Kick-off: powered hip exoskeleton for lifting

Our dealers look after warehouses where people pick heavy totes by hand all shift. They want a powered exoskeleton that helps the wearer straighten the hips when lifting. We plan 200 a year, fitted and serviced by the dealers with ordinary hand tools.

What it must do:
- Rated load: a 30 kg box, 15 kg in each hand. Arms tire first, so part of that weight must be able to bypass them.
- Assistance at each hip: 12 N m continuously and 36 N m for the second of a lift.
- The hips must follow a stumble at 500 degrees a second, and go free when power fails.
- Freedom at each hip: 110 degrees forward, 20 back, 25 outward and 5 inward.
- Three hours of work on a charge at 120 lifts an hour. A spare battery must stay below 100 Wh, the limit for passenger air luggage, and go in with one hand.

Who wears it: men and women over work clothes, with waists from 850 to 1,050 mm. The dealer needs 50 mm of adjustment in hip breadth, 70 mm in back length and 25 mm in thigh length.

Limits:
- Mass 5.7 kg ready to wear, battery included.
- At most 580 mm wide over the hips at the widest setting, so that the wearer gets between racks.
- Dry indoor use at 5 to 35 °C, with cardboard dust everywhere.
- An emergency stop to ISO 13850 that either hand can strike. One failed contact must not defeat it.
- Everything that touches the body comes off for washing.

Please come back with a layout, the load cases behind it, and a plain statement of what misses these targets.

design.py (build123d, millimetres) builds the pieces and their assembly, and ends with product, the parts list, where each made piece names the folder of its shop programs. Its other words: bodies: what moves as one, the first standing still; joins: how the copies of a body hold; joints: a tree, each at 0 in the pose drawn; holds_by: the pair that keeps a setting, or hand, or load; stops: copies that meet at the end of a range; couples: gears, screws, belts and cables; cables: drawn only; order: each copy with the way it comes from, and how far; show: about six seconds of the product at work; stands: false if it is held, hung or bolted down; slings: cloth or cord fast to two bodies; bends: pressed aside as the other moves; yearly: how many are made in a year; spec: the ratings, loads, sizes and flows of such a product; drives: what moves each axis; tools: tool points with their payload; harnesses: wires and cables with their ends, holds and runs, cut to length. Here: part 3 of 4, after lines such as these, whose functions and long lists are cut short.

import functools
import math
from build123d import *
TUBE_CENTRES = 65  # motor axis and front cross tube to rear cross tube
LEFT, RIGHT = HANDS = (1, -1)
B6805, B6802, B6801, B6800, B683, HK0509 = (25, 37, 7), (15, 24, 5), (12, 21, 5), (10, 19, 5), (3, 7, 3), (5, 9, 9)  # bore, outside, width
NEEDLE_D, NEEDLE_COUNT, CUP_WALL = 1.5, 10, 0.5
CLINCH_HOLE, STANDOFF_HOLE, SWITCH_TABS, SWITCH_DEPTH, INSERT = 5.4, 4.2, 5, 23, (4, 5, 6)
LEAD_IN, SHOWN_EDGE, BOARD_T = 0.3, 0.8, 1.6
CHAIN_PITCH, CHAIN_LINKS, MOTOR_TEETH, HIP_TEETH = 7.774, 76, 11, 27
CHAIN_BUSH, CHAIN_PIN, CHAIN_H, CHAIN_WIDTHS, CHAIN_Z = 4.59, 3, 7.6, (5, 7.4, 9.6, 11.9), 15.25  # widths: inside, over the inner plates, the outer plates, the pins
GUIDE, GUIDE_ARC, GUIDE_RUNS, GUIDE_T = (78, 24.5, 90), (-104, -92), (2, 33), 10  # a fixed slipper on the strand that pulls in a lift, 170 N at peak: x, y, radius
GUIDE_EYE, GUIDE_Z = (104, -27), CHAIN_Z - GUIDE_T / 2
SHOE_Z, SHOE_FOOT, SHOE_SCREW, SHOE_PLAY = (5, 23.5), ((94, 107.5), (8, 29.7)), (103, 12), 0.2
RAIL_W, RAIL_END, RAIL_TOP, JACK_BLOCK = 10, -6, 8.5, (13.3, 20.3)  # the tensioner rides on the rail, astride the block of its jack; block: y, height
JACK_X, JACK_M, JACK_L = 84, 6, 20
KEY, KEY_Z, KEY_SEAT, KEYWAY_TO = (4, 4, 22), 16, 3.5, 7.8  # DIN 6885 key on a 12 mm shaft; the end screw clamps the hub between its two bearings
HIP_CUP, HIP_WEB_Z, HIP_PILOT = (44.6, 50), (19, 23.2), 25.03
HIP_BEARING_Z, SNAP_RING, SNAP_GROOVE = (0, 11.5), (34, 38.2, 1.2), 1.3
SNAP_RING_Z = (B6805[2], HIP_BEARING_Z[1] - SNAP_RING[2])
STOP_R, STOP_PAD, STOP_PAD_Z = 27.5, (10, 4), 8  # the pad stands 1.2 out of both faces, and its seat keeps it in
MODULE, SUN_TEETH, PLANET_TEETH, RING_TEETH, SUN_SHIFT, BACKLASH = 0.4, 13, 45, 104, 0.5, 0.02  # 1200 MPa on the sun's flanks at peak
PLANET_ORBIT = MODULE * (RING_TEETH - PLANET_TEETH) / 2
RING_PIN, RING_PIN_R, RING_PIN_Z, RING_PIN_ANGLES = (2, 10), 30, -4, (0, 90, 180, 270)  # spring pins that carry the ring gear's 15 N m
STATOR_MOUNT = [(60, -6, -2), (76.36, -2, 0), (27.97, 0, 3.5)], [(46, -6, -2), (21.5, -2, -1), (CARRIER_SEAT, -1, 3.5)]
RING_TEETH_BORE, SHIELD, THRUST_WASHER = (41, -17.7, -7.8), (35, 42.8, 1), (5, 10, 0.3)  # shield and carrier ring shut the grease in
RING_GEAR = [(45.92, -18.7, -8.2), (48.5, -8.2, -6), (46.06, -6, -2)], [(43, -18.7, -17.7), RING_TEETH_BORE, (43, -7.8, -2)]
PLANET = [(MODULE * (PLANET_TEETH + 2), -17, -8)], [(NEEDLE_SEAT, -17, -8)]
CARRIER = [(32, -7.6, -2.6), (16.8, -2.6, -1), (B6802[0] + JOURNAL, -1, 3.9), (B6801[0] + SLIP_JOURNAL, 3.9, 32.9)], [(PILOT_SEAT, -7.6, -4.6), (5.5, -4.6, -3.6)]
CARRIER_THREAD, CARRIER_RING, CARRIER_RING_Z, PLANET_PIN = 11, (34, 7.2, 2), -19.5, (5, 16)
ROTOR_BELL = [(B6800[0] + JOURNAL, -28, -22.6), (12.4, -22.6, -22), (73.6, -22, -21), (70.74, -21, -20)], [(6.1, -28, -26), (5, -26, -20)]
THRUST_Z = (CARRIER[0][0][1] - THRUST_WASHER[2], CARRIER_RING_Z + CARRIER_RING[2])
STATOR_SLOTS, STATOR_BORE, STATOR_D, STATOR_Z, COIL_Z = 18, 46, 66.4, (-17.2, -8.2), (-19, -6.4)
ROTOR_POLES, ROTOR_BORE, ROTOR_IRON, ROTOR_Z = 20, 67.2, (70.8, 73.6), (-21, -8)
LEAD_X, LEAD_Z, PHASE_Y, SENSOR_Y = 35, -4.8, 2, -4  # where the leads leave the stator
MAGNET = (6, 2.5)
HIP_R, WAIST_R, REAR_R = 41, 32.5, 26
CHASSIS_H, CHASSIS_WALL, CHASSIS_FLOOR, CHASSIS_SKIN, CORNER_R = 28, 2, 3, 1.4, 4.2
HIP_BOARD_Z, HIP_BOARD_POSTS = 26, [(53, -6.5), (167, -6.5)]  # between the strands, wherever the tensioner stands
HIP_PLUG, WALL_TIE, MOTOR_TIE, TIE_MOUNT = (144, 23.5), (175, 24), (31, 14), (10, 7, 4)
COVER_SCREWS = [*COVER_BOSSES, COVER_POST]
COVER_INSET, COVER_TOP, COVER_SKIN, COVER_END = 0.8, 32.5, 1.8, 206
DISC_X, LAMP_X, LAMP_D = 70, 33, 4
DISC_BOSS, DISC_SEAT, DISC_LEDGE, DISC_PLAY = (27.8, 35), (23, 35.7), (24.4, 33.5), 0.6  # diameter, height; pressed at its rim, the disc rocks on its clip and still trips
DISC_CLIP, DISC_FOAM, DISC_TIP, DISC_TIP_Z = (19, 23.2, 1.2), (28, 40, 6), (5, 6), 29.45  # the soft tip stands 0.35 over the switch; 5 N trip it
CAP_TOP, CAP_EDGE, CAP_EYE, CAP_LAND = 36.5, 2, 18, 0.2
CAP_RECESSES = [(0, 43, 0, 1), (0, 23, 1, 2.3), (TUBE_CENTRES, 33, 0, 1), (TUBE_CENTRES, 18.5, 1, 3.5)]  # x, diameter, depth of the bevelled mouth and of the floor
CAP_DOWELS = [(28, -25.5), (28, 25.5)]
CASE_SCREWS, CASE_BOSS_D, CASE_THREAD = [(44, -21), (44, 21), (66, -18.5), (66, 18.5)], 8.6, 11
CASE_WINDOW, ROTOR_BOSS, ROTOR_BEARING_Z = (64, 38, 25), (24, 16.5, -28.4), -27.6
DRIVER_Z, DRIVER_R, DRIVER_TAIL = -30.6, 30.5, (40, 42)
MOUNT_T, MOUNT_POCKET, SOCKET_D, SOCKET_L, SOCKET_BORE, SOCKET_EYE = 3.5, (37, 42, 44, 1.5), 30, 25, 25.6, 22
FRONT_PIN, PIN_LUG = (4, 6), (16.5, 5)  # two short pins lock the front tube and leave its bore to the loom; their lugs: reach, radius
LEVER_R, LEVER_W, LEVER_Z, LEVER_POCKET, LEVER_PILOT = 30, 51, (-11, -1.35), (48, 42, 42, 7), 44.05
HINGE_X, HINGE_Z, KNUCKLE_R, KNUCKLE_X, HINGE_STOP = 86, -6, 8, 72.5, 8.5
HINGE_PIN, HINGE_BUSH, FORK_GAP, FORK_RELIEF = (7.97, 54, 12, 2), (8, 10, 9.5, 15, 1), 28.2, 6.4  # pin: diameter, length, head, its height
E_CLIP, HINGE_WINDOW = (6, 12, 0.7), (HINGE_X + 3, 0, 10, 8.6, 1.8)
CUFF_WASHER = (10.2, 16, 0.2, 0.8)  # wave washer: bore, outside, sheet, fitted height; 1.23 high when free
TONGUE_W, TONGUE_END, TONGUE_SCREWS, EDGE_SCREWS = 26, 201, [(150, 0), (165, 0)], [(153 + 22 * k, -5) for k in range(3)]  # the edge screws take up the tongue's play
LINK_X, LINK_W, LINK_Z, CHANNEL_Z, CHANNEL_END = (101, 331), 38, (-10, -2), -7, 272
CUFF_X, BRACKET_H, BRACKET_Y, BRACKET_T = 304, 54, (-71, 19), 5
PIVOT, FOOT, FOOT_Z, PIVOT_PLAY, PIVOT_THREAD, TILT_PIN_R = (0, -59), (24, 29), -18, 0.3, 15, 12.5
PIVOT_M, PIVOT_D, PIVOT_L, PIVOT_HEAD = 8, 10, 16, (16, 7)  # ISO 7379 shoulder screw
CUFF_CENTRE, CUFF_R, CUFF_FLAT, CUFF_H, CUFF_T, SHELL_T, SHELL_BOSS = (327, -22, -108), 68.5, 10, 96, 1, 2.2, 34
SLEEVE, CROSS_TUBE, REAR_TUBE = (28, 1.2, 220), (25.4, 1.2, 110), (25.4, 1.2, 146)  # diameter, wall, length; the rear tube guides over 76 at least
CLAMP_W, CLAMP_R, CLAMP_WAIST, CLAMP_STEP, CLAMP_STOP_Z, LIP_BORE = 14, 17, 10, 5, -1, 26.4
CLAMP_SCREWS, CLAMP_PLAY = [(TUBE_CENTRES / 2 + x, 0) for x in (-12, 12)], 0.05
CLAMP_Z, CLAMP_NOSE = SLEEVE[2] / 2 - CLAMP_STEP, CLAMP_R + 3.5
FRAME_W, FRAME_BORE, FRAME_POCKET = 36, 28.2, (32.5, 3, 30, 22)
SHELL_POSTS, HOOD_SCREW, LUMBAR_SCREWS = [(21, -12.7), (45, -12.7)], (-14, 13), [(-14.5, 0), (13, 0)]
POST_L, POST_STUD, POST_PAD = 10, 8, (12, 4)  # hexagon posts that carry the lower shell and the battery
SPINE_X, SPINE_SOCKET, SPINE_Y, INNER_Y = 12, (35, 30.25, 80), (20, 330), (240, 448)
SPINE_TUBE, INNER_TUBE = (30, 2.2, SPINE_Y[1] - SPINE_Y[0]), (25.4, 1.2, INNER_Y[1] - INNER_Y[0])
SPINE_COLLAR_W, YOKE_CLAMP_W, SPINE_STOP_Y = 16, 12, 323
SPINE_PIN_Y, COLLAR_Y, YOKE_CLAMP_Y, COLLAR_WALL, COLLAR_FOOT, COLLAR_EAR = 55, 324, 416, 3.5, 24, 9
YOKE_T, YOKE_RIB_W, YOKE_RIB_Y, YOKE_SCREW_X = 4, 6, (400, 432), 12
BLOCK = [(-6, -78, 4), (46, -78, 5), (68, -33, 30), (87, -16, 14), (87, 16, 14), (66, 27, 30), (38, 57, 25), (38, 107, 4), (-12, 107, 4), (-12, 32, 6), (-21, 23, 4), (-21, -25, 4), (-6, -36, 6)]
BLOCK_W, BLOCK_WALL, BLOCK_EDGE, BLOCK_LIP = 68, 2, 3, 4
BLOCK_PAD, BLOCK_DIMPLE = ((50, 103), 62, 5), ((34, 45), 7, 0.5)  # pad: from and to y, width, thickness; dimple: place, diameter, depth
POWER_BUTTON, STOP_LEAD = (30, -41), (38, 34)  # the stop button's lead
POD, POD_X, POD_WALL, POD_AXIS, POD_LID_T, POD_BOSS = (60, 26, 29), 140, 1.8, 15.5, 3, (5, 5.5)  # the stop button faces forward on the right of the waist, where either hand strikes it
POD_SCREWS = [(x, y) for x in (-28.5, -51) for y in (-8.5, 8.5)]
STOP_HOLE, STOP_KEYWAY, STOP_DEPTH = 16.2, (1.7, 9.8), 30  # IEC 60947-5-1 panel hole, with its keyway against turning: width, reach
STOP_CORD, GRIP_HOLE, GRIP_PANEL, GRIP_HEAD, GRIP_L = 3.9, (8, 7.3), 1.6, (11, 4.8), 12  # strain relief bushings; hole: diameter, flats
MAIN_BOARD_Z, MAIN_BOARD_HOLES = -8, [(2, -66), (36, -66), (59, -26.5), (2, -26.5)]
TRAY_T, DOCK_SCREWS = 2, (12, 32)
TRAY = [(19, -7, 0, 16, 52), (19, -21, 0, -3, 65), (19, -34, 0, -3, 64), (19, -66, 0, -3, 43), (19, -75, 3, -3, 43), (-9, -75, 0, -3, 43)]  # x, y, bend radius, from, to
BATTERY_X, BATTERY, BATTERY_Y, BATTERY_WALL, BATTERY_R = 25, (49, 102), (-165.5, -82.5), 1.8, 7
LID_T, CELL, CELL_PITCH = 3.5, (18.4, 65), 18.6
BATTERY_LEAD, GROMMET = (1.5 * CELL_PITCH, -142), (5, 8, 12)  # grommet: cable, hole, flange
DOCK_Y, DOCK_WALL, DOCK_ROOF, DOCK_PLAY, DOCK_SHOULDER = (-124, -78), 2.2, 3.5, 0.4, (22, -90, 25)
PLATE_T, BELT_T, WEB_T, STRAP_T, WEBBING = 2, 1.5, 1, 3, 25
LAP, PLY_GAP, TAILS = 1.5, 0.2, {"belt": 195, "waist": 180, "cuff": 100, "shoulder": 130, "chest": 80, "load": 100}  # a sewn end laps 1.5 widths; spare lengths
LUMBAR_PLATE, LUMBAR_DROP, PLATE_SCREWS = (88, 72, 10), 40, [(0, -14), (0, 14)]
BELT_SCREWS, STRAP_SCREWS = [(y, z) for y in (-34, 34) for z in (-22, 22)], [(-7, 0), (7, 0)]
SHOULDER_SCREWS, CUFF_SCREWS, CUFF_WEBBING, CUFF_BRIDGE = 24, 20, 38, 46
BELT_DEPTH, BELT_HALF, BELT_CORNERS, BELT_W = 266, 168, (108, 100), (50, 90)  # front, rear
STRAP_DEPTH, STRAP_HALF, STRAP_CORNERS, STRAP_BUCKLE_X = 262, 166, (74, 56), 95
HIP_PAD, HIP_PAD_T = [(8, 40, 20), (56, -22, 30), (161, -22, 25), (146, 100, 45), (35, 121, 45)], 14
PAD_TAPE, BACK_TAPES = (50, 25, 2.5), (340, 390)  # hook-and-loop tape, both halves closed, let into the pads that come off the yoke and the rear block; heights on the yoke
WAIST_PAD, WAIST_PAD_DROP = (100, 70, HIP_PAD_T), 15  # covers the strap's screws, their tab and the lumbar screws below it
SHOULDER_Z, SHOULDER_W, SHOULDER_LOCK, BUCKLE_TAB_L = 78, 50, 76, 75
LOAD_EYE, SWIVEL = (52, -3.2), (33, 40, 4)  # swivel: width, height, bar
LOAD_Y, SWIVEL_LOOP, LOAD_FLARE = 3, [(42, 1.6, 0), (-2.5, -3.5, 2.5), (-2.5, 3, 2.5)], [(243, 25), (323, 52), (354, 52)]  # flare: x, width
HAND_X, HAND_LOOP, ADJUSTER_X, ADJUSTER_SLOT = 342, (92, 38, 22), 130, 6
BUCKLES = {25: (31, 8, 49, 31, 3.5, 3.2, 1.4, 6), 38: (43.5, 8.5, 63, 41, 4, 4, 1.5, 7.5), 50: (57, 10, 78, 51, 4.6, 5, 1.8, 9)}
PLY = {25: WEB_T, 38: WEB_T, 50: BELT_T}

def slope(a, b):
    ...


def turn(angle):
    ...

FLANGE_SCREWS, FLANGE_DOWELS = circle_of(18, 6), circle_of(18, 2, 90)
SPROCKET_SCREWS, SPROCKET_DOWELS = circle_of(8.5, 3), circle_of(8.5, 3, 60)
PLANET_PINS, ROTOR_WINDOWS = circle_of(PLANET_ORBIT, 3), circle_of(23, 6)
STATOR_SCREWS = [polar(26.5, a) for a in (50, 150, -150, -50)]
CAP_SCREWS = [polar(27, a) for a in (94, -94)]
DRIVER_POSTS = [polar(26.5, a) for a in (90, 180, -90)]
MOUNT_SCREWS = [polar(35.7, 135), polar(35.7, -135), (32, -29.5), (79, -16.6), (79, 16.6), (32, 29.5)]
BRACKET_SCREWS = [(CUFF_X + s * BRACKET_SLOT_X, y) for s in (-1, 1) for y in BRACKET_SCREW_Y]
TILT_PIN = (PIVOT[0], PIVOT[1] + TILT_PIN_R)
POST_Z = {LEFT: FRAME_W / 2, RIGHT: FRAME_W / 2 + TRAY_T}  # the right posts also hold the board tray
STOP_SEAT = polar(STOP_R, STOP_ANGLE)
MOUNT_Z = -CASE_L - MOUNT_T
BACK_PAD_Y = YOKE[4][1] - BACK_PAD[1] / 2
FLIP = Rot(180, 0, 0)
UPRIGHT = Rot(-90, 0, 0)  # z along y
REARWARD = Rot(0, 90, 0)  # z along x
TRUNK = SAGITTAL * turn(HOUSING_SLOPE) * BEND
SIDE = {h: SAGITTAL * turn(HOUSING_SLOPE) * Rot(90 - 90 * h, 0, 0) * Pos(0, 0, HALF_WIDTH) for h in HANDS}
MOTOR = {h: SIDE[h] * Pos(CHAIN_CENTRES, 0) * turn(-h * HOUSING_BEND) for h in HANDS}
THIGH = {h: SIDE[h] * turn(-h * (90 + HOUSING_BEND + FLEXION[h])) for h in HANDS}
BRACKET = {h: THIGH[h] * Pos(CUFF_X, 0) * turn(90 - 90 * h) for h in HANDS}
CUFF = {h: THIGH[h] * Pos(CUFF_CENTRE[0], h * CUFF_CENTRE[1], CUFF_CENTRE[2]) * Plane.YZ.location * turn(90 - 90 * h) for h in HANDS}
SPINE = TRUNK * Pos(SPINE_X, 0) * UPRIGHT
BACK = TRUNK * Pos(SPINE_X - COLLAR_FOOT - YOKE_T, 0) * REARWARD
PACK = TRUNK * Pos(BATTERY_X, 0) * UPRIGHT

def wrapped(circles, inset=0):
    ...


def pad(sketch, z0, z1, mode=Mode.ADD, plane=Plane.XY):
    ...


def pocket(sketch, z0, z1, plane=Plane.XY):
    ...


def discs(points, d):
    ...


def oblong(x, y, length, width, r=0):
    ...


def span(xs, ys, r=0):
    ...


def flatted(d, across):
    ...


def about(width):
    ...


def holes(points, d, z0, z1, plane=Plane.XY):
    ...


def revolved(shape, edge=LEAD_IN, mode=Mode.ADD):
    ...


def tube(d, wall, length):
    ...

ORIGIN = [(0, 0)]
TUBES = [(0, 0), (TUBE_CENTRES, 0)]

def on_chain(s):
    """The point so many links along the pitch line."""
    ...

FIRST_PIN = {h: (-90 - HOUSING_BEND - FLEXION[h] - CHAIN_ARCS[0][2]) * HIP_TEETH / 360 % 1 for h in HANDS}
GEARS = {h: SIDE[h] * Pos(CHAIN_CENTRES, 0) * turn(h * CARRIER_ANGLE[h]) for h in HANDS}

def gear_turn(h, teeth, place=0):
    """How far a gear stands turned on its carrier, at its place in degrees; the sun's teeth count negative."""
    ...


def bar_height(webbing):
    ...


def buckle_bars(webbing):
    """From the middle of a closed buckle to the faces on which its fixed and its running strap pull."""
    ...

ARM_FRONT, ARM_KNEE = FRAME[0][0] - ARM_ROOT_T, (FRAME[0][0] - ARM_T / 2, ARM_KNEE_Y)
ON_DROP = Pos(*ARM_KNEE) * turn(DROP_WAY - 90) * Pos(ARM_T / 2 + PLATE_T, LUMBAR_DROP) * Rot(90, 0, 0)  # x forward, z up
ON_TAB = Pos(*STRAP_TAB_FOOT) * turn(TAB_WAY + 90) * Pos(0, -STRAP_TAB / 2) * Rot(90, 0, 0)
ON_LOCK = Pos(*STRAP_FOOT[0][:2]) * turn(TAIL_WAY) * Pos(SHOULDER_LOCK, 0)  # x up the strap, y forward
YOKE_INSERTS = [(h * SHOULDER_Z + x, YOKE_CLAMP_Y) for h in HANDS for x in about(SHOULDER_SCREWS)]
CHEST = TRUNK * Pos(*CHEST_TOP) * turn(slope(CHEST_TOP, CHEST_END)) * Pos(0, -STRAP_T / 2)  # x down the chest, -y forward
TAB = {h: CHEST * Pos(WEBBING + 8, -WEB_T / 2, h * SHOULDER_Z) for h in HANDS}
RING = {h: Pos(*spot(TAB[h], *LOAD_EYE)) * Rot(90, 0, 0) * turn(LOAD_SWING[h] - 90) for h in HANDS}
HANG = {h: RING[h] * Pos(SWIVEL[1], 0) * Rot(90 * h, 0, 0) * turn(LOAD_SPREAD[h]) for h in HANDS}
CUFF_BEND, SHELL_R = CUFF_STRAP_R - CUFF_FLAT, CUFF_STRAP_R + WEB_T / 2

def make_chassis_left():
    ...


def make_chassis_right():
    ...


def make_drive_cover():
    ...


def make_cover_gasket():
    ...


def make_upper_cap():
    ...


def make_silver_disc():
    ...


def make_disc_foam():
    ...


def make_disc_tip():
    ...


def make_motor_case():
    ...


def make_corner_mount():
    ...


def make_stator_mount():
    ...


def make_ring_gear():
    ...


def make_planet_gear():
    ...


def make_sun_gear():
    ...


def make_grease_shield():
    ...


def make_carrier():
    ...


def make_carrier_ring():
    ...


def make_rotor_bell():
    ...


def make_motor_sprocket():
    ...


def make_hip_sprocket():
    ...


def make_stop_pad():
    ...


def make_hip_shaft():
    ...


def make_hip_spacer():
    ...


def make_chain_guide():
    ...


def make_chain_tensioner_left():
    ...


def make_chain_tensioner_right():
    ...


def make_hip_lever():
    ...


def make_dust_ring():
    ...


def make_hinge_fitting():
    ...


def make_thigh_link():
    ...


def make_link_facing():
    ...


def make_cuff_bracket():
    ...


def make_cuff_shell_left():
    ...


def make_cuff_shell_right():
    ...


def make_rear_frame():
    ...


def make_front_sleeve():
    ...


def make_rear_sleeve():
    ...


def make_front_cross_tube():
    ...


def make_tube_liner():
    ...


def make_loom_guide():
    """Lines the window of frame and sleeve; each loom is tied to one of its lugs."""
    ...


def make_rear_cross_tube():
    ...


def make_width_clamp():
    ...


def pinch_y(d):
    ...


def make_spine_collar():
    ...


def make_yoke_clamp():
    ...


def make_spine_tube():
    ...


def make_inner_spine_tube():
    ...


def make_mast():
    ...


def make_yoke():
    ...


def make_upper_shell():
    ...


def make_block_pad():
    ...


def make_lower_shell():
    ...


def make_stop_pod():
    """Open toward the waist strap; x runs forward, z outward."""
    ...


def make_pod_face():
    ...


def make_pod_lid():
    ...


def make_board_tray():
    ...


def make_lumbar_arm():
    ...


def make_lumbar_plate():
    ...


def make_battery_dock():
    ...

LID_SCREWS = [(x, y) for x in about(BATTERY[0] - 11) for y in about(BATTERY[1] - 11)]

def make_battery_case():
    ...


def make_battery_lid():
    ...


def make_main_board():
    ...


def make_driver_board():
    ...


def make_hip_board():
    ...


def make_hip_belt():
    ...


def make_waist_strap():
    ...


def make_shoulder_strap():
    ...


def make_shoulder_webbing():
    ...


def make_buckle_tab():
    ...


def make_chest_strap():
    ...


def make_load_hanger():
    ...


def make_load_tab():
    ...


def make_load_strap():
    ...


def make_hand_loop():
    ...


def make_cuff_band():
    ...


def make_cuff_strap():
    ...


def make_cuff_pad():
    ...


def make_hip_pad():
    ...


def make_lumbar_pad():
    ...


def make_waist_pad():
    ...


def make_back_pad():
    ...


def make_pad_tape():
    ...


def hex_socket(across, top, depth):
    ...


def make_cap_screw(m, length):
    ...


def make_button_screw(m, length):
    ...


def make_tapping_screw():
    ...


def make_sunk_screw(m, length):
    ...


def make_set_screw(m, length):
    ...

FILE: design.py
def make_hinge_pin():
    d, length, head, height = HINGE_PIN
    groove = LEVER_W + 0.2, LEVER_W + 0.25 + E_CLIP[2]
    with BuildPart() as part:
        revolved(([(head, -height, 0), (d, 0, groove[0]), (E_CLIP[0], *groove), (d, groove[1], length)], []), 0)
        chamfer(part.edges().sort_by(Axis.Z)[-1], 0.8)
        chamfer(part.edges().sort_by(Axis.Z)[0], 0.5)
    return part.part


def make_shoulder_screw():
    head, top = PIVOT_HEAD[0], PIVOT_L + PIVOT_HEAD[1]
    with BuildPart() as part:
        revolved(([(PIVOT_M, -13, -2.8), (6.25, -2.8, 0), (PIVOT_D, 0, PIVOT_L), (head, PIVOT_L, top)], []), 0.2)
        hex_socket(5, top, 4.2)
    return part.part


@functools.cache
def make_shell_post():
    with BuildPart() as part:
        with BuildSketch():
            RegularPolygon(3.5, 6, major_radius=False, rotation=30)
        extrude(amount=POST_L)
        revolved(([(4, -POST_STUD, -1.05), (3.1, -1.05, 0)], []))
        holes(ORIGIN, 4, POST_L, POST_L - POST_STUD)
    return part.part


@functools.cache
def make_pin(d, length):
    with BuildPart() as part:
        revolved(([(d, 0, length)], []), 0.2)
    return part.part


@functools.cache
def make_ring(bore, outside, width):
    """A bush, washer or bearing ring."""
    with BuildPart() as part:
        revolved(([(outside, 0, width)], [(bore, 0, width)]), 0.15)
    return part.part


@functools.cache
def make_insert():
    bore, outside, length = INSERT
    return make_flanged(bore, (outside, -length, 0))


def make_inner_ring(bore, outside, width):
    return make_ring(bore, bore + 0.32 * (outside - bore), width)


def make_outer_ring(bore, outside, width):
    return make_ring(bore + 0.32 * (outside - bore) + 0.1, outside, width)


@functools.cache
def make_flanged(bore, *steps):
    """A flanged bush, clinch nut or grommet."""
    with BuildPart() as part:
        revolved((steps, [(bore, steps[0][1], steps[-1][2])]), 0)
    return part.part


@functools.cache
def make_wave_washer(bore, outside, t, high):
    turns, wave = [math.radians(10 * i) for i in range(36)], (high - t) / 2
    rims = [Edge.make_spline([(d / 2 * math.cos(a), d / 2 * math.sin(a), wave + wave * math.cos(3 * a)) for a in turns], periodic=True) for d in (bore, outside)]
    with BuildPart() as part:
        extrude(Face.make_surface_from_curves(*rims), amount=t, dir=(0, 0, 1))
    return part.part


@functools.cache
def make_spring_pin(d, length):
    with BuildPart() as part:
        with Locations((0, 0, -length / 2)):
            Cylinder(d / 2, length)
            chamfer(part.edges().filter_by(GeomType.CIRCLE), 0.15 * (d + 1), 0.1 * d)
            Cylinder(0.3 * d, length, mode=Mode.SUBTRACT)
        pocket(span(about(0.12 * d), (0, -d)), -length, 0)
    return part.part


def make_hinge_bush():
    bore, outside, length, flange, wall = HINGE_BUSH
    with BuildPart() as part:
        pad(discs(ORIGIN, outside), wall - length, wall)
        chamfer(part.edges().filter_by(GeomType.CIRCLE).sort_by(Axis.Z)[0], 0.6, 0.22, reference=part.faces().filter_by(GeomType.CYLINDER)[0])
        pad(discs(ORIGIN, flange), 0, wall)
        holes(ORIGIN, bore, -length, wall)
        fillet(part.edges().filter_by(GeomType.CIRCLE).group_by(Axis.Z)[-1].sort_by(SortBy.RADIUS)[0], 0.9 * wall)
        pocket(span(about(0.18), (0, -flange)), -length, wall)  # the joint
    return part.part

def make_needle_cup():
    bore, outside, width = HK0509
    with BuildPart() as part:
        Cylinder(outside / 2, width)
        fillet(part.edges().filter_by(GeomType.CIRCLE), 0.8 * CUP_WALL)
        Cylinder(outside / 2 - CUP_WALL, width - 2 * CUP_WALL, mode=Mode.SUBTRACT)
        Cylinder(bore / 2 + 0.2 * NEEDLE_D, width, mode=Mode.SUBTRACT)  # the lips keep the cage in
    return Pos(0, 0, width / 2) * part.part


def make_needles():
    bore, _, width = HK0509
    middle, room = (bore + NEEDLE_D) / 2, width - 2 * CUP_WALL
    with BuildPart() as part:
        Cylinder(middle + 0.25 * NEEDLE_D, room - 0.2)  # the cage
        Cylinder(middle - 0.2 * NEEDLE_D, room, mode=Mode.SUBTRACT)
        with PolarLocations(middle, NEEDLE_COUNT):
            Cylinder(NEEDLE_D / 2 - 0.01, room - 0.4 * NEEDLE_D - 0.6)
    return Pos(0, 0, width / 2) * part.part


@functools.cache
def make_snap_ring(bore, outside, t):
    with BuildPart() as part:
        tube(outside, (outside - bore) / 2, t)
        pocket(span((0, outside), about(6)), 0, t)
    return part.part


def make_e_clip():
    bore, outside, t = E_CLIP
    with BuildPart() as part:
        tube(outside, (outside - bore) / 2, t)
        pocket(span((0, outside), about(5.3)), 0, t)
    return part.part


def make_key():
    with BuildPart() as part:
        pad(oblong(0, 0, KEY[0], KEY[2], KEY[0] / 2), 0, KEY[1], plane=Plane.YZ)
    return part.part


def make_stator():
    root, tip = STATOR_BORE / 2 + 2.5, STATOR_D / 2
    with BuildPart() as part:
        with BuildSketch(Plane.XY.offset(STATOR_Z[0])):
            Circle(tip)
            with PolarLocations(tip, STATOR_SLOTS, 180 / STATOR_SLOTS):
                Rectangle(2 * (tip - root), 2.4, mode=Mode.SUBTRACT)
            Circle(STATOR_BORE / 2, mode=Mode.SUBTRACT)
        extrude(amount=STATOR_Z[1] - STATOR_Z[0])
        with BuildSketch(*(Plane(turn(360 * k / STATOR_SLOTS) * Pos(root + 0.6, 0, sum(COIL_Z) / 2) * Plane.YZ.location) for k in range(STATOR_SLOTS))):
            RectangleRounded(8.4, COIL_Z[1] - COIL_Z[0], 1.6)
        extrude(amount=tip - root - 2)
        pad(span((LEAD_X - 4.5, LEAD_X), about(16)), COIL_Z[1] - 0.6, LEAD_Z + 1.8)
    return part.part


def make_magnet_ring():
    with BuildPart() as part:
        pad(discs(ORIGIN, ROTOR_IRON[1]), *ROTOR_Z)
        holes(ORIGIN, ROTOR_IRON[0], *ROTOR_Z)
        with BuildSketch(Plane.XY.offset(STATOR_Z[0])):
            with PolarLocations(ROTOR_BORE / 2, ROTOR_POLES):
                Rectangle(2, 8.4, align=(Align.MIN, Align.CENTER))
        extrude(amount=STATOR_Z[1] - STATOR_Z[0])
    return part.part


def make_chain(h):
    pins = [(x, h * y) for x, y in (on_chain(FIRST_PIN[h] + k) for k in range(CHAIN_LINKS))]
    links = [Pos((p[0] + q[0]) / 2, (p[1] + q[1]) / 2) * turn(slope(p, q)) for p, q in zip(pins, pins[1:] + pins[:1])]
    with BuildPart() as part:
        pad(discs(pins, CHAIN_PIN), *about(CHAIN_WIDTHS[3]))
        pad(discs(pins, CHAIN_BUSH), *about(CHAIN_WIDTHS[0]))
        for k in range(2):  # inner and outer plates
            with BuildSketch(Plane.XY.offset(CHAIN_WIDTHS[k] / 2), Plane.XY.offset(-CHAIN_WIDTHS[k + 1] / 2)):
                with Locations(*links[k::2]):
                    SlotCenterToCenter(CHAIN_PITCH, CHAIN_H - k)
            extrude(amount=(CHAIN_WIDTHS[k + 1] - CHAIN_WIDTHS[k]) / 2)
    return part.part


def make_cell_pack():
    """Ten 18650 cells under their protection board, with the block in which the lead is potted."""
    low = BATTERY_Y[0] + BATTERY_WALL
    with BuildPart() as part:
        with BuildSketch(Plane.XY.offset(low)):
            with GridLocations(CELL_PITCH, CELL_PITCH, 2, 5):
                Circle(CELL[0] / 2)
        extrude(amount=CELL[1])
        pad(oblong(0, 0, 31, 5 * CELL_PITCH, 4), low + CELL[1], BATTERY_Y[1] - LID_T)
        pad(oblong(CELL_PITCH / 2, BATTERY_LEAD[0], 12, 8), BATTERY_LEAD[1] - 5, low + CELL[1])
    return part.part


def make_tact_switch():
    with BuildPart() as part:
        pad(oblong(0, 0, 5.2, 5.2, 0.8), 0, 1)
        holes(ORIGIN, 2.1, 0.3, 1)
    return part.part


def make_power_switch():
    with BuildPart() as part:
        revolved(([(10, -18, -12), (12, -12, 0), (14, 0, 1.5)], []), 0)
        chamfer(part.edges().sort_by(Axis.Z)[-1], 0.8)
        holes(ORIGIN, 9.2, -2.6, 1.5)
        for x in about(SWITCH_TABS):
            pad(oblong(x, 0, 0.5, 2.2), -SWITCH_DEPTH, -18)
        holes([(0, 2 - SWITCH_DEPTH)], 1.2, *about(10), Plane.YZ)
    return part.part


def make_power_button():
    with BuildPart() as part:
        pad(discs(ORIGIN, 9), -1, 1.8)
        fillet(part.edges().sort_by(Axis.Z)[-1], 0.25)
    return part.part


def make_stop_button():
    with BuildPart() as part:
        revolved(([(15, 5 - STOP_DEPTH, -12), (16, -12, 0), (19, 0, 5), (12, 5, 10), (24, 10, 19)], []), 1)
        pad(span(about(STOP_KEYWAY[0] - 0.3), (0, 0.6 - STOP_KEYWAY[1])), -1.6, 0)
        for x in about(SWITCH_TABS):
            for y in about(SWITCH_TABS):
                pad(oblong(x, y, 0.5, 2.2), -STOP_DEPTH, 5 - STOP_DEPTH)
    return part.part


@functools.cache
def make_cord_grip():
    """Its two halves close on the cord as it snaps into the panel."""
    (d, flats), (head, high), barb = GRIP_HOLE, GRIP_HEAD, -GRIP_PANEL - 0.1
    with BuildPart() as part:
        with Locations((0, 0, barb)):
            Cone(d / 2 - 0.9, d / 2 + 0.5, GRIP_L - high + barb, align=(Align.CENTER, Align.CENTER, Align.MAX))
        pad(discs(ORIGIN, d - 0.2), barb, 0)
        pad(flatted(head, flats - 0.2), high - GRIP_L, 0, Mode.INTERSECT)
        pad(flatted(head, flats + 2.4), 0, high)
        fillet(part.edges().group_by(Axis.Z)[-1], 0.8)
        holes(ORIGIN, STOP_CORD - 0.1, high - GRIP_L, high)
        pocket(oblong(0, 0, head, 0.3), high - GRIP_L, 0)
    return part.part


def make_panel_nut(thread, across):
    with BuildPart() as part:
        with BuildSketch(Plane.XY.offset(-BLOCK_WALL)):
            RegularPolygon(across / 2, 6, major_radius=False)
            Circle(thread / 2 + 0.04, mode=Mode.SUBTRACT)
        extrude(amount=-3)
    return part.part


def make_tie_mount():
    with BuildPart() as part:
        pad(oblong(0, 0, *TIE_MOUNT[:2], 1), 0, TIE_MOUNT[2])
        pocket(oblong(0, 0, 3.2, TIE_MOUNT[1]), 1, 2.6)
    return part.part


def buckle_taper(points, width, mode):
    with BuildSketch(Plane.XZ) as side:
        Polygon(*points, align=None)
    extrude(side.sketch, amount=width / 2, both=True, mode=mode)


def strap_bar(webbing, face, towards, ladder=False):
    """The bar that a strap goes round, from the face on which it pulls; a ladder has a second bar, which presses on the tail."""
    (slot, bar), t = BUCKLES[webbing][4:6], PLY[webbing]
    pocket(span((face - towards * slot, face + towards * (bar + ladder * (slot + bar))), about(webbing + 1)), 0, BUCKLES[webbing][1])
    for k in range(1 + ladder):
        near = face + towards * k * (bar + slot)
        pad(span((near, near + towards * bar), (k * (t + PLY_GAP), bar_height(webbing)), t), *about(webbing + 1), plane=Plane.XZ)


@functools.cache
def make_buckle_socket(webbing):
    width, height, _, length, slot, bar, wall, mouth = BUCKLES[webbing]
    deep = length - 1.6 * bar - slot
    with BuildPart() as part:
        with BuildSketch():
            add(oblong(-length / 2, 0, length, width, 2))
            with Locations(*((-mouth - 0.45 * (deep - mouth), 0.62 * h * width) for h in HANDS)):  # bays for the fingers
                Ellipse(0.42 * (deep - mouth), 0.27 * width, mode=Mode.SUBTRACT)
        extrude(amount=height)
        buckle_taper([(0, 0), (0, height), (-0.7 * deep, height), (-length, 0.7 * height), (-length, 0)], 2 * width, Mode.INTERSECT)
        pocket(span((-deep, 0), about(0.84 * width)), wall, height - wall)
        pocket(span((-mouth, -mouth - 0.86 * (deep - mouth)), about(width + 1)), wall, height - wall)
        strap_bar(webbing, bar - length, -1)
    return part.part


@functools.cache
def make_buckle_plug(webbing):
    width, height, closed, length, slot, bar, wall, mouth = BUCKLES[webbing]
    tip, base, arm, thick = length - 1.6 * bar - slot - 1, closed - length, 0.42 * width - 0.2, 0.09 * width
    prong = [(1, arm - thick), (1, arm), (-mouth - 0.2, arm), (-mouth - 0.2, width / 2), (-(mouth + tip) / 2, 0.47 * width), (-tip, 0.24 * width), (-tip, 0.17 * width), (-(mouth + tip) / 2, arm - thick)]
    with BuildPart() as part:
        with BuildSketch(Plane.XY.offset(wall + 0.2)):
            for h in HANDS:
                Polygon(*[(x, h * y) for x, y in prong][::h], align=None)
            add(oblong(1 - 0.42 * tip, 0, 0.84 * tip, 0.12 * width))
        extrude(amount=height - 2 * wall - 0.4)
        buckle_taper([(0.1, 0), (0.1, height), (0.2 * base, height), (base, 0.7 * height), (base, 0)], width, Mode.ADD)
        fillet(part.edges().group_by(Axis.X)[-1].filter_by(Axis.Z), 2)
        strap_bar(webbing, base - 2 * bar - slot, 1, ladder=True)
    return part.part


@functools.cache
def make_adjuster():
    """A ladder lock, with the fixed strap on -x."""
    width, height, _, _, slot, bar, _, _ = BUCKLES[WEBBING]
    face = ADJUSTER_SLOT / 2
    with BuildPart() as part:
        pad(span((-face - bar, face + 2 * bar + slot), about(width), 2), 0, 0.7 * height)
        strap_bar(WEBBING, -face, -1)
        strap_bar(WEBBING, face, 1, ladder=True)
        pad(oblong(face + 2 * bar + slot + 3, 0, 9, 18, 1.4), 2.4, 4)  # lip for the thumb
    return part.part


def make_swivel():
    """Two eyes for webbing, turned square to each other on their barrel."""
    width, height, bar = SWIVEL
    eye = wrapped([*((3, y, 3) for y in about(6 - width)), (height / 2 - 8, 0, 5)]).wire()
    with BuildPart() as part:
        for way_round in (Rot(90, 0, 0) * eye, Pos(height, 0) * turn(180) * eye):
            with BuildSketch(Plane(way_round @ 0, z_dir=way_round % 0)):
                Circle(bar / 2)
            sweep(path=way_round)
        pad(discs(ORIGIN, 9), height / 2 - 5.5, height / 2 + 5.5, plane=Plane.YZ)
    return part.part


def each(frames, points, z, piece, up=True, mirrored=False):
    """A copy at each point of the left side, then of the right."""
    return [frames[h] * Pos(x, h * y if mirrored else y, z) * Rot(0 if up else 180, 0, 0) * piece for h in HANDS for x, y in points]


def pair(frames, piece, place=Location()):
    return [frames[h] * place * piece for h in HANDS]


BOARD_TOP = HIP_BOARD_Z + BOARD_T
DRIVER = {h: MOTOR[h] * Pos(0, 0, DRIVER_Z) * FLIP for h in HANDS}
ROTOR = {h: GEARS[h] * turn(gear_turn(h, -SUN_TEETH)) for h in HANDS}
HINGE = {h: THIGH[h] * Pos(HINGE_X, 0, HINGE_Z) * Rot(-90 * h, 0, 0) for h in HANDS}
SLACK_SIDE = {h: SIDE[h] * Pos(0, 0, CHAIN_Z) * Rot(90 - 90 * h, 0, 0) for h in HANDS}
CLAMP = {h: TRUNK * Pos(0, 0, h * CLAMP_Z) * Rot(90 - 90 * h, 0, 0) for h in HANDS}
POSTS = {h: TRUNK * Pos(0, 0, h * POST_Z[h]) * Rot(90 - 90 * h, 0, 0) for h in HANDS}
COLLARS = [SPINE * Pos(0, 0, y) for y in (COLLAR_Y, YOKE_CLAMP_Y)]
ON_BELT, ON_STRAP = (TRUNK * on * Plane.YZ.location for on in (ON_DROP, ON_TAB))
TEXTILE_SCREWS = [ON_BELT * Pos(*p, BELT_T) for p in BELT_SCREWS] + [ON_STRAP * Pos(*p, WEB_T) for p in STRAP_SCREWS]
YOKE_SCREWS = [BACK * Pos(*p, -STRAP_T) * FLIP for p in YOKE_INSERTS]
PAD_TAPES = [BACK * Pos(0, y) * FLIP for y in BACK_TAPES] + [TRUNK * Pos(BLOCK[8][0], sum(BLOCK_PAD[0]) / 2) * REARWARD * FLIP]
IN_CUFF = [CUFF[h] * Pos(-SHELL_R, 0, z) * REARWARD for h in HANDS for z in about(CUFF_SCREWS)]
MOUTH = {webbing: Pos(size[3] - size[2] / 2, 0) for webbing, size in BUCKLES.items()}
CUFF_BUCKLE = Pos(SHELL_R, 0) * Plane.YZ.location * turn(180) * MOUTH[CUFF_WEBBING]
BELT_BUCKLE = ON_BELT * Pos(0, 0, BELT_DEPTH + BELT_T / 2) * turn(180) * MOUTH[BELT_W[0]]
ACROSS_CHEST = CHEST * Pos(WEBBING / 2 + 3, -WEB_T) * Plane.XZ.location * turn(90)
STRAP_BUCKLES = [at * MOUTH[WEBBING] for at in (TRUNK * ON_TAB * Pos(STRAP_BUCKLE_X, STRAP_HALF + WEB_T / 2) * UPRIGHT, ACROSS_CHEST)]
LOCK = {h: TRUNK * ON_LOCK * Pos(0, WEB_T / 2, h * SHOULDER_Z) * UPRIGHT * turn(180) for h in HANDS}
UNDER_BAR = Pos(0, 0, -WEB_T / 2) * Rot(90, 0, 0)
TAB_PLACES = [at * turn(180) * Pos(x, 0) * UNDER_BAR for at, x in ((LOCK[LEFT], ADJUSTER_SLOT / 2), (LOCK[RIGHT], ADJUSTER_SLOT / 2), (ACROSS_CHEST, buckle_bars(WEBBING)[0]))]
ON_POD = TRUNK * ON_TAB * Pos(POD_X, -STRAP_HALF - WEB_T / 2) * Rot(90, 0, 0)
POD_FRONT = ON_POD * Pos(0, 0, POD_AXIS) * Plane.YZ.location
CORD_GRIPS = [TRUNK * Pos(*STOP_LEAD, -BLOCK_W / 2) * FLIP, POD_FRONT * Pos(0, 0, -POD[0]) * FLIP]
STRAP_TIES = [TRUNK * ON_TAB * Pos(STRAP_CORNERS[1] + WEB_T / 2, STRAP_CORNERS[1] - STRAP_HALF) * turn(angle) * Pos(STRAP_CORNERS[1] + 2.6, 0) for angle in (235, 180)]
TIES = {h: [SIDE[h] * Pos(*WALL_TIE, CHASSIS_FLOOR), MOTOR[h] * Pos(*MOTOR_TIE, CHASSIS_FLOOR)] for h in HANDS}
LEAD_OUT = PACK * Pos(BATTERY[0] / 2, *BATTERY_LEAD) * REARWARD

if __name__ == "__main__":
    planet, needles, needle_cup, hinge_bush = make_planet_gear(), make_needles(), make_needle_cup(), make_hinge_bush()
    clinch_nut = make_flanged(4, (CLINCH_HOLE, -0.9, 0), (7.9, 0, 2))
    assembly = Compound(children=[
        TRUNK * make_rear_frame(),  # Rear frame-1
        TRUNK * Pos(0, 0, -SLEEVE[2] / 2) * make_front_sleeve(),  # Front sleeve-1
        TRUNK * Pos(TUBE_CENTRES, 0, -SLEEVE[2] / 2) * make_rear_sleeve(),  # Rear sleeve-1
        TRUNK * make_loom_guide(),  # Loom guide-1
        *pair(CLAMP, make_width_clamp()),  # Width clamp
        *[CLAMP[h] * Pos(x, CLAMP_WAIST) * UPRIGHT * make_cap_screw(4, 18) for h in HANDS for x, _ in CLAMP_SCREWS],  # Width clamp screw
        *pair(CLAMP, make_button_screw(4, 10), Pos(TUBE_CENTRES, CLAMP_NOSE, CLAMP_STOP_Z) * UPRIGHT),  # Width stop screw
        TRUNK * REARWARD * make_board_tray(),  # Board tray-1
        *each(POSTS, SHELL_POSTS, 0, make_shell_post(), mirrored=True),  # Shell post
        *each(POSTS, SHELL_POSTS, POST_L + POST_PAD[1], make_button_screw(4, 10), mirrored=True),  # Post screw
        *[TRUNK * Pos(*p, -FRAME_W / 2 - TRAY_T) * make_ring(3, STANDOFF_HOLE, 12) for p in MAIN_BOARD_HOLES],  # Standoff
        *[TRUNK * Pos(x, TRAY[-1][1] + TRAY_T / 2) * UPRIGHT * clinch_nut for x in DOCK_SCREWS],  # Tray nut
        TRUNK * Pos(0, 0, MAIN_BOARD_Z) * make_main_board(),  # Main board-1
        *[TRUNK * Pos(*p, MAIN_BOARD_Z + BOARD_T) * make_button_screw(3, 6) for p in MAIN_BOARD_HOLES],  # Main board screw
        TRUNK * make_upper_shell(),  # Upper shell-1
        TRUNK * Pos(BLOCK[8][0] - BLOCK_PAD[2], 0) * REARWARD * make_block_pad(),  # Block pad-1
        TRUNK * make_lower_shell(),  # Lower shell-1
        *[TRUNK * Pos(*HOOD_SCREW, h * (FRAME_W / 2 + 2.5)) * Rot(90 - 90 * h, 0, 0) * make_cap_screw(3, 10) for h in HANDS],  # Shell screw
        TRUNK * Pos(*POWER_BUTTON, BLOCK_W / 2) * turn(90) * make_power_switch(),  # Power switch-1
        TRUNK * Pos(*POWER_BUTTON, BLOCK_W / 2) * make_power_button(),  # Power button-1
        TRUNK * Pos(*POWER_BUTTON, BLOCK_W / 2) * make_panel_nut(12, 14),  # Power switch nut-1
        ON_POD * make_stop_pod(),  # Stop pod-1
        ON_POD * Pos(0, 0, -WEB_T) * make_pod_lid(),  # Pod lid-1
        *[ON_POD * Pos(*p, 1.8 - POD_LID_T - WEB_T) * FLIP * make_tapping_screw() for p in POD_SCREWS],  # Pod screw
        *[at * make_cord_grip() for at in CORD_GRIPS],  # Cord grip
        POD_FRONT * make_pod_face(),  # Pod face-1
        POD_FRONT * make_stop_button(),  # Stop button-1
        POD_FRONT * make_panel_nut(16, 18),  # Stop button nut-1
        PACK * make_battery_dock(),  # Battery dock-1
        *[TRUNK * Pos(x, DOCK_Y[1] - DOCK_ROOF) * UPRIGHT * FLIP * make_sunk_screw(4, 10) for x in DOCK_SCREWS],  # Dock screw
        PACK * make_battery_case(),  # Battery case-1
        PACK * make_cell_pack(),  # Cell pack-1
        PACK * make_battery_lid(),  # Battery lid-1
        *[PACK * Pos(*p, BATTERY_Y[1] - 2) * make_tapping_screw() for p in LID_SCREWS],  # Lid screw
        LEAD_OUT * make_flanged(GROMMET[0], (GROMMET[2], -3.3, -1.5), (GROMMET[1], -1.5, 0), (GROMMET[2], 0, 1.8)),  # Grommet-1
        SPINE * Pos(0, 0, SPINE_Y[0]) * make_spine_tube(),  # Spine tube-1
        TRUNK * Pos(SPINE_X, SPINE_PIN_Y, SPINE_SOCKET[0] / 2) * make_spring_pin(4, SPINE_SOCKET[0]),  # Spine pin-1
        SPINE * Pos(0, 0, INNER_Y[0]) * make_inner_spine_tube(),  # Inner spine tube-1
        COLLARS[0] * make_spine_collar(),  # Spine collar-1
        COLLARS[1] * make_yoke_clamp(),  # Yoke clamp-1
        *[at * Pos(COLLAR_EAR, pinch_y(size[0])) * REARWARD * make_cap_screw(4, 18) for at, size in zip(COLLARS, (SPINE_TUBE, INNER_TUBE))],  # Collar screw
        COLLARS[0] * Pos(1 - COLLAR_FOOT, 0, SPINE_STOP_Y - COLLAR_Y) * REARWARD * FLIP * make_set_screw(4, 12),  # Spine stop screw-1
        SPINE * Pos(0, 0, INNER_Y[1]) * make_mast(),  # Mast-1
        BACK * make_yoke(),  # Yoke-1
        *[BACK * Pos(*p, INSERT[2]) * make_insert() for p in YOKE_INSERTS],  # Yoke insert
        *[at * make_ring(4.3, 12, 1) for at in YOKE_SCREWS],  # Shoulder washer
        *[at * Pos(0, 0, 1) * make_button_screw(4, 10) for at in YOKE_SCREWS],  # Shoulder strap screw
        *[BACK * Pos(h * YOKE_SCREW_X, YOKE_CLAMP_Y) * FLIP * make_ring(5.3, 15, 1) for h in HANDS],  # Yoke washer
        *[BACK * Pos(h * YOKE_SCREW_X, YOKE_CLAMP_Y, -1) * FLIP * make_button_screw(5, 12) for h in HANDS],  # Yoke screw
        BACK * Pos(0, BACK_PAD_Y) * FLIP * make_back_pad(),  # Back pad-1
        *[at * make_pad_tape() for at in PAD_TAPES],  # Pad tape
        SIDE[LEFT] * make_chassis_left(),  # Chassis left-1
        SIDE[RIGHT] * make_chassis_right(),  # Chassis right-1
        *[SIDE[h] * Pos(0, 0, z) * make_outer_ring(*B6805) for h in HANDS for z in HIP_BEARING_Z],  # Hip bearing outer
        *[SIDE[h] * Pos(0, 0, z) * make_inner_ring(*B6805) for h in HANDS for z in HIP_BEARING_Z],  # Hip bearing inner
        *[SIDE[h] * Pos(0, 0, z) * make_snap_ring(*SNAP_RING) for h in HANDS for z in SNAP_RING_Z],  # Hub circlip
        *pair(THIGH, make_hip_spacer()),  # Hip spacer
        *pair(THIGH, make_hip_shaft()),  # Hip shaft
        *pair(THIGH, make_hip_sprocket()),  # Hip sprocket
        *each(SIDE, [STOP_SEAT], STOP_PAD_Z, make_stop_pad(), mirrored=True),  # Stop pad
        *each(THIGH, SPROCKET_DOWELS, HIP_WEB_Z[1] - 12, make_pin(4, 12)),  # Sprocket dowel
        *each(THIGH, SPROCKET_SCREWS, HIP_WEB_Z[1], make_sunk_screw(4, 12)),  # Sprocket screw
        *each(THIGH, ORIGIN, HIP_WEB_Z[1] - 2, make_pin(*MAGNET)),  # Hip magnet
        *pair(MOTOR, make_stator_mount()),  # Stator mount
        *each(MOTOR, STATOR_SCREWS, CHASSIS_FLOOR, make_cap_screw(3, 8)),  # Stator screw
        *pair(MOTOR, make_ring_gear()),  # Ring gear
        *[MOTOR[h] * turn(angle) * Pos(RING_PIN_R, 0, RING_PIN_Z) * REARWARD * make_spring_pin(*RING_PIN) for h in HANDS for angle in RING_PIN_ANGLES],  # Ring pin
        *pair(MOTOR, make_stator()),  # Stator
        *pair(GEARS, make_magnet_ring()),  # Rotor
        *pair(ROTOR, make_rotor_bell()),  # Rotor bell
        *pair(ROTOR, make_sun_gear()),  # Sun gear
        *each(GEARS, ORIGIN, ROTOR_BELL[1][0][2] - MAGNET[1], make_pin(*MAGNET)),  # Rotor magnet
        *each(GEARS, ORIGIN, ROTOR_BEARING_Z, make_outer_ring(*B6800)),  # Rotor bearing outer
        *each(GEARS, ORIGIN, ROTOR_BEARING_Z, make_inner_ring(*B6800)),  # Rotor bearing inner
        *each(GEARS, ORIGIN, CARRIER[1][0][1], make_outer_ring(*B683)),  # Pilot bearing outer
        *each(GEARS, ORIGIN, CARRIER[1][0][1], make_inner_ring(*B683)),  # Pilot bearing inner
        *pair(GEARS, make_carrier()),  # Carrier
        *each(GEARS, PLANET_PINS, CARRIER_RING_Z, make_pin(*PLANET_PIN)),  # Planet pin
        *[GEARS[h] * turn(120 * k) * Pos(PLANET_ORBIT, 0) * turn(gear_turn(h, PLANET_TEETH, 120 * k)) * planet for h in HANDS for k in range(3)],  # Planet gear
        *each(GEARS, PLANET_PINS, PLANET[0][0][1], needle_cup),  # Needle cup
        *each(GEARS, PLANET_PINS, PLANET[0][0][1], needles),  # Needles
        *each(GEARS, ORIGIN, CARRIER_RING_Z, make_carrier_ring()),  # Carrier ring
        *[GEARS[h] * Pos(*p, z) * make_ring(*THRUST_WASHER) for h in HANDS for z in THRUST_Z for p in PLANET_PINS],  # Thrust washer
        *each(MOTOR, ORIGIN, RING_GEAR[0][0][1], make_grease_shield()),  # Grease shield
        *each(GEARS, ORIGIN, STATOR_MOUNT[1][2][1], make_outer_ring(*B6802)),  # Carrier bearing outer
        *each(GEARS, ORIGIN, STATOR_MOUNT[1][2][1], make_inner_ring(*B6802)),  # Carrier bearing inner
        *each(GEARS, [(KEY_SEAT, 0)], KEY_Z, make_key()),  # Key
        *pair(GEARS, make_motor_sprocket()),  # Motor sprocket
        *each(GEARS, ORIGIN, CHASSIS_H, make_outer_ring(*B6801)),  # Outboard bearing outer
        *each(GEARS, ORIGIN, CHASSIS_H, make_inner_ring(*B6801)),  # Outboard bearing inner
        *each(GEARS, ORIGIN, CHASSIS_H + B6801[2], make_ring(5.3, 15, 1)),  # End washer
        *each(GEARS, ORIGIN, CHASSIS_H + B6801[2] + 1, make_button_screw(5, 10)),  # End screw
        SIDE[LEFT] * Pos(0, 0, CHAIN_Z) * make_chain(LEFT),  # Chain left-1
        SIDE[RIGHT] * Pos(0, 0, CHAIN_Z) * make_chain(RIGHT),  # Chain right-1
        *pair(SLACK_SIDE, make_chain_guide(), FLIP * Pos(0, 0, -GUIDE_T / 2)),  # Chain guide
        *each(SIDE, [GUIDE_EYE], GUIDE_Z + GUIDE_T, make_cap_screw(3, 16), mirrored=True),  # Guide screw
        SIDE[LEFT] * make_chain_tensioner_left(),  # Chain tensioner left-1
        SIDE[RIGHT] * make_chain_tensioner_right(),  # Chain tensioner right-1
        *each(SIDE, [SHOE_SCREW], RAIL_TOP, make_ring(3.2, 7, 0.5), mirrored=True),  # Tensioner washer
        *each(SIDE, [SHOE_SCREW], RAIL_TOP + 0.5, make_button_screw(3, 8), mirrored=True),  # Tensioner screw
        *pair(SLACK_SIDE, make_set_screw(JACK_M, JACK_L), Pos(JACK_X, WAIST_R) * UPRIGHT),  # Jack screw
        *pair(MOTOR, make_motor_case()),  # Motor case
        *each(MOTOR, CASE_SCREWS, CHASSIS_FLOOR, make_cap_screw(5, 12)),  # Case screw
        *pair(DRIVER, make_driver_board()),  # Driver board
        *each(DRIVER, DRIVER_POSTS, BOARD_T, make_cap_screw(2.5, 6)),  # Driver screw
        *pair(MOTOR, make_corner_mount()),  # Corner mount
        *each(MOTOR, MOUNT_SCREWS, MOUNT_Z, make_cap_screw(4, 10), up=False),  # Mount screw
        *each(MOTOR, TUBES[:1], MOUNT_Z, make_front_cross_tube(), up=False),  # Front cross tube
        *each(MOTOR, TUBES[1:], MOUNT_Z, make_rear_cross_tube(), up=False),  # Rear cross tube
        *each(MOTOR, TUBES[:1], MOUNT_Z - CROSS_TUBE[2], make_tube_liner(), up=False),  # Tube liner
        *pair(MOTOR, make_spring_pin(4, SOCKET_D), Pos(TUBE_CENTRES, SOCKET_D / 2, MOUNT_Z - SOCKET_L / 2) * UPRIGHT),  # Tube pin
        *[MOTOR[h] * turn(angle) * Pos(0, PIN_LUG[0], MOUNT_Z - SOCKET_L / 2) * UPRIGHT * make_spring_pin(*FRONT_PIN) for h in HANDS for angle in (0, 180)],  # Front tube pin
        *each(SIDE, ORIGIN, HIP_BOARD_Z, make_hip_board()),  # Hip board
        *each(SIDE, HIP_BOARD_POSTS, BOARD_TOP, make_cap_screw(2.5, 6), mirrored=True),  # Hip board screw
        *each(SIDE, [(DISC_X, 0)], BOARD_TOP, make_tact_switch()),  # Tact switch
        *each(SIDE, [(DISC_X, 0)], BOARD_TOP + 0.6, make_pin(2, 0.9)),  # Tact plunger
        *[at * make_tie_mount() for h in HANDS for at in TIES[h]],  # Tie mount
        *each(MOTOR, CAP_DOWELS, CHASSIS_H - 5, make_pin(3, 8)),  # Cap dowel
        *pair(MOTOR, make_upper_cap()),  # Upper cap
        *each(MOTOR, CAP_SCREWS, CAP_TOP, make_sunk_screw(3, 16)),  # Cap side screw
        *each(MOTOR, TUBES[1:], CAP_TOP - CAP_RECESSES[-1][3], make_button_screw(5, 12)),  # Cap rear screw
        *each(SIDE, ORIGIN, CHASSIS_H, make_cover_gasket()),  # Cover gasket
        *pair(SIDE, make_drive_cover()),  # Drive cover
        *each(SIDE, COVER_SCREWS, COVER_TOP, make_sunk_screw(3, 12)),  # Cover screw
        *each(SIDE, [(LAMP_X, 0)], COVER_TOP - 3, make_pin(LAMP_D, 5)),  # Light pipe
        *each(SIDE, [(DISC_X, 0)], 0, make_silver_disc()),  # Silver disc
        *each(SIDE, [(DISC_X, 0)], COVER_TOP, make_disc_foam()),  # Disc foam

        *each(SIDE, [(DISC_X, 0)], DISC_TIP_Z, make_disc_tip()),  # Disc tip
        *each(SIDE, [(DISC_X, 0)], DISC_LEDGE[1] - DISC_CLIP[2], make_snap_ring(*DISC_CLIP)),  # Disc clip
        *pair(THIGH, make_hip_lever()),  # Hip lever
        *each(THIGH, ORIGIN, LEVER_Z[1], make_dust_ring()),  # Dust ring
        *each(THIGH, FLANGE_DOWELS, LEVER_Z[0], make_pin(4, 10)),  # Flange dowel
        *each(THIGH, FLANGE_SCREWS, LEVER_Z[0], make_sunk_screw(4, 10), up=False),  # Flange screw
        *[HINGE[h] * Rot(angle, 0, 0) * Pos(0, 0, TONGUE_W / 2) * hinge_bush for h in HANDS for angle in (0, 180)],  # Hinge bush
        *each(HINGE, ORIGIN, -LEVER_W / 2, make_hinge_pin()),  # Hinge pin
        *each(HINGE, ORIGIN, LEVER_W / 2 + 0.2, make_e_clip()),  # Hinge clip
        *pair(THIGH, make_hinge_fitting()),  # Hinge fitting
        *pair(THIGH, make_thigh_link()),  # Thigh link
        *each(THIGH, TONGUE_SCREWS, LINK_Z[0], make_ring(4.3, 9, 0.8), up=False),  # Link washer
        *each(THIGH, TONGUE_SCREWS, LINK_Z[0] - 0.8, make_button_screw(4, 8), up=False),  # Link screw
        *[THIGH[h] * Pos(x, -h * (TONGUE_W / 2 + 8), z) * Rot(90 * h, 0, 0) * make_cap_screw(3, 8) for h in HANDS for x, z in EDGE_SCREWS],  # Edge screw
        *each(THIGH, ORIGIN, LINK_Z[1], make_link_facing()),  # Link facing
        *pair(BRACKET, make_cuff_bracket()),  # Cuff bracket
        *each(THIGH, BRACKET_SCREWS, LINK_Z[1] + BRACKET_T, make_button_screw(4, 12), mirrored=True),  # Bracket screw
        *each(BRACKET, [TILT_PIN], FOOT_Z - 6, make_pin(4, 12)),  # Tilt pin
        *each(BRACKET, [PIVOT], FOOT_Z, make_shoulder_screw(), up=False),  # Cuff pivot screw
        *each(BRACKET, [PIVOT], FOOT_Z - CUFF_WASHER[3], make_wave_washer(*CUFF_WASHER)),  # Wave washer
        THIGH[LEFT] * make_cuff_shell_left(),  # Cuff shell left-1
        THIGH[RIGHT] * make_cuff_shell_right(),  # Cuff shell right-1
        *pair(CUFF, make_cuff_band()),  # Cuff band
        *pair(CUFF, make_cuff_strap()),  # Cuff strap
        *[at * Pos(0, 0, -INSERT[2]) * FLIP * make_insert() for at in IN_CUFF],  # Cuff insert
        *[at * Pos(0, 0, WEB_T + CUFF_T) * make_ring(4.3, 12, 1) for at in IN_CUFF],  # Cuff washer
        *[at * Pos(0, 0, WEB_T + CUFF_T + 1) * make_button_screw(4, 8) for at in IN_CUFF],  # Cuff screw
        *pair(CUFF, make_cuff_pad()),  # Cuff pad
        *pair(CUFF, make_buckle_socket(CUFF_WEBBING), CUFF_BUCKLE),  # Cuff buckle
        *pair(CUFF, make_buckle_plug(CUFF_WEBBING), CUFF_BUCKLE),  # Cuff buckle plug
        TRUNK * make_lumbar_arm(),  # Lumbar arm-1
        ON_BELT * Pos(0, 0, -PLATE_T) * make_lumbar_plate(),  # Lumbar plate-1
        *[ON_BELT * Pos(*p) * make_button_screw(4, 8) for p in PLATE_SCREWS],  # Plate screw
        *[TRUNK * Pos(ARM_FRONT, *p) * REARWARD * FLIP * make_cap_screw(5, 18) for p in LUMBAR_SCREWS],  # Lumbar screw
        *[ON_BELT * Pos(*p, -PLATE_T) * FLIP * clinch_nut for p in BELT_SCREWS],  # Lumbar nut
        *[at * make_ring(4.3, 12, 1) for at in TEXTILE_SCREWS],  # Belt washer
        *[at * Pos(0, 0, 1) * make_button_screw(4, 8) for at in TEXTILE_SCREWS],  # Belt screw
        TRUNK * ON_DROP * make_hip_belt(),  # Hip belt-1
        BELT_BUCKLE * make_buckle_socket(BELT_W[0]),  # Belt buckle-1
        BELT_BUCKLE * make_buckle_plug(BELT_W[0]),  # Belt buckle plug-1
        ON_BELT * Pos(0, 0, BELT_T) * make_lumbar_pad(),  # Lumbar pad-1
        *[TRUNK * ON_DROP * Pos(0, h * (BELT_HALF + (BELT_T + HIP_PAD_T) / 2)) * Plane.XZ.location * make_hip_pad() for h in HANDS],  # Hip pad
        TRUNK * ON_TAB * make_waist_strap(),  # Waist strap-1
        ON_STRAP * Pos(0, -WAIST_PAD_DROP, WEB_T) * make_waist_pad(),  # Waist pad-1
        *[at * make_buckle_socket(WEBBING) for at in STRAP_BUCKLES],  # Strap buckle
        *[at * make_buckle_plug(WEBBING) for at in STRAP_BUCKLES],  # Strap buckle plug
        *[TRUNK * Pos(0, 0, h * SHOULDER_Z) * make_shoulder_strap() for h in HANDS],  # Shoulder strap
        *[TRUNK * Pos(0, 0, h * SHOULDER_Z) * make_shoulder_webbing() for h in HANDS],  # Shoulder webbing
        *[at * make_buckle_tab() for at in TAB_PLACES],  # Buckle tab
        ACROSS_CHEST * Pos(buckle_bars(WEBBING)[1], 0) * UNDER_BAR * make_chest_strap(),  # Chest strap-1
        *pair(LOCK, make_adjuster()),  # Shoulder adjuster
        *pair(TAB, make_load_tab()),  # Load tab
        *pair(RING, make_swivel()),  # Strap swivel
        *pair(HANG, make_load_strap()),  # Load strap
        *pair(HANG, make_load_hanger()),  # Load hanger
        *pair(HANG, make_adjuster(), Pos(ADJUSTER_X, LOAD_Y + WEB_T / 2) * UPRIGHT),  # Strap adjuster
        *pair(HANG, make_hand_loop(), Pos(HAND_X, LOAD_Y + WEB_T + HAND_LOOP[1] / 2) * Plane.YZ.location * turn(180)),  # Hand loop
    ])

# ---- Bodies, joins and order of one side
PER_SIDE = {"Hip bearing outer": 2, "Hip bearing inner": 2, "Hub circlip": 2, "Sprocket dowel": 3, "Sprocket screw": 3, "Stator screw": 4, "Ring pin": 4, "Planet pin": 3, "Planet gear": 3, "Needle cup": 3,
            "Needles": 3, "Thrust washer": 6, "Case screw": 4, "Driver screw": 3, "Mount screw": 6, "Front tube pin": 2, "Hip board screw": 2, "Tie mount": 2,
            "Cap dowel": 2, "Cap side screw": 2, "Cover screw": 5, "Flange dowel": 2, "Flange screw": 6, "Hinge bush": 2, "Link washer": 2, "Link screw": 2, "Edge screw": 3, "Bracket screw": 4,
            "Cuff insert": 2, "Cuff washer": 2, "Cuff screw": 2, "Width clamp screw": 2, "Shell post": 2, "Post screw": 2}
NAME = {LEFT: "left", RIGHT: "right"}


def copies(h, *names):
    return [f"{name}-{PER_SIDE.get(name, 1) * (h == RIGHT) + k + 1}" for name in names for k in range(PER_SIDE.get(name, 1))]


def one(h, name, k=0):
    return copies(h, name)[k]


def several(name, count):
    return [f"{name}-{k + 1}" for k in range(count)]


def put(names, towards, travel=60):
    return {"put": [names] if isinstance(names, str) else names, "from": towards, "travel": travel}


def threaded(*names):
    return {"put": list(names), "in_place": "threaded"}


def group(name, first, *steps):
    return {"group": name, "steps": [{"put": [first]}, *steps]}


def side_bodies(h):
    s = NAME[h]
    return {
        f"{s} drive": [f"Chassis {s}-1", f"Chain {s}-1", f"Chain tensioner {s}-1", *copies(
            h, "Stop pad", "Hub circlip", "Hip bearing outer", "Stator mount", "Stator screw", "Ring gear", "Ring pin", "Stator", "Rotor bearing outer", "Carrier bearing outer", "Outboard bearing outer", "Grease shield",
            "Chain guide", "Guide screw", "Tensioner washer", "Tensioner screw", "Jack screw", "Motor case", "Case screw", "Driver board", "Driver screw", "Corner mount", "Mount screw",
            "Front cross tube", "Rear cross tube", "Tube liner", "Tube pin", "Front tube pin", "Hip board",
            "Hip board screw", "Tact switch", "Tie mount", "Cap dowel", "Upper cap", "Cap side screw", "Cap rear screw", "Cover gasket", "Drive cover", "Cover screw", "Light pipe", "Disc foam")],
        f"{s} rotor": copies(h, "Rotor", "Rotor bell", "Sun gear", "Rotor magnet", "Rotor bearing inner", "Pilot bearing inner"),
        f"{s} carrier": copies(h, "Carrier", "Pilot bearing outer", "Planet pin", "Needles", "Thrust washer", "Carrier ring", "Carrier bearing inner", "Key", "Motor sprocket", "Outboard bearing inner", "End washer", "End screw"),
        **{f"{s} planet {k + 1}": [one(h, "Planet gear", k), one(h, "Needle cup", k)] for k in range(3)},
        f"{s} button": copies(h, "Silver disc", "Disc clip", "Disc tip"),
        f"{s} plunger": copies(h, "Tact plunger"),
        f"{s} hip": copies(h, "Hip shaft", "Hip bearing inner", "Hip spacer", "Hip sprocket", "Sprocket dowel", "Sprocket screw", "Hip magnet", "Hip lever", "Dust ring", "Flange dowel",
                           "Flange screw", "Hinge pin", "Hinge clip"),
        f"{s} thigh": copies(h, "Hinge fitting", "Hinge bush", "Thigh link", "Link washer", "Link screw", "Edge screw", "Link facing", "Cuff bracket", "Bracket screw", "Tilt pin", "Cuff pivot screw", "Wave washer"),
        f"{s} cuff": [f"Cuff shell {s}-1", *copies(h, "Cuff band", "Cuff strap", "Cuff pad", "Cuff buckle", "Cuff buckle plug", "Cuff insert", "Cuff washer", "Cuff screw")],
    }
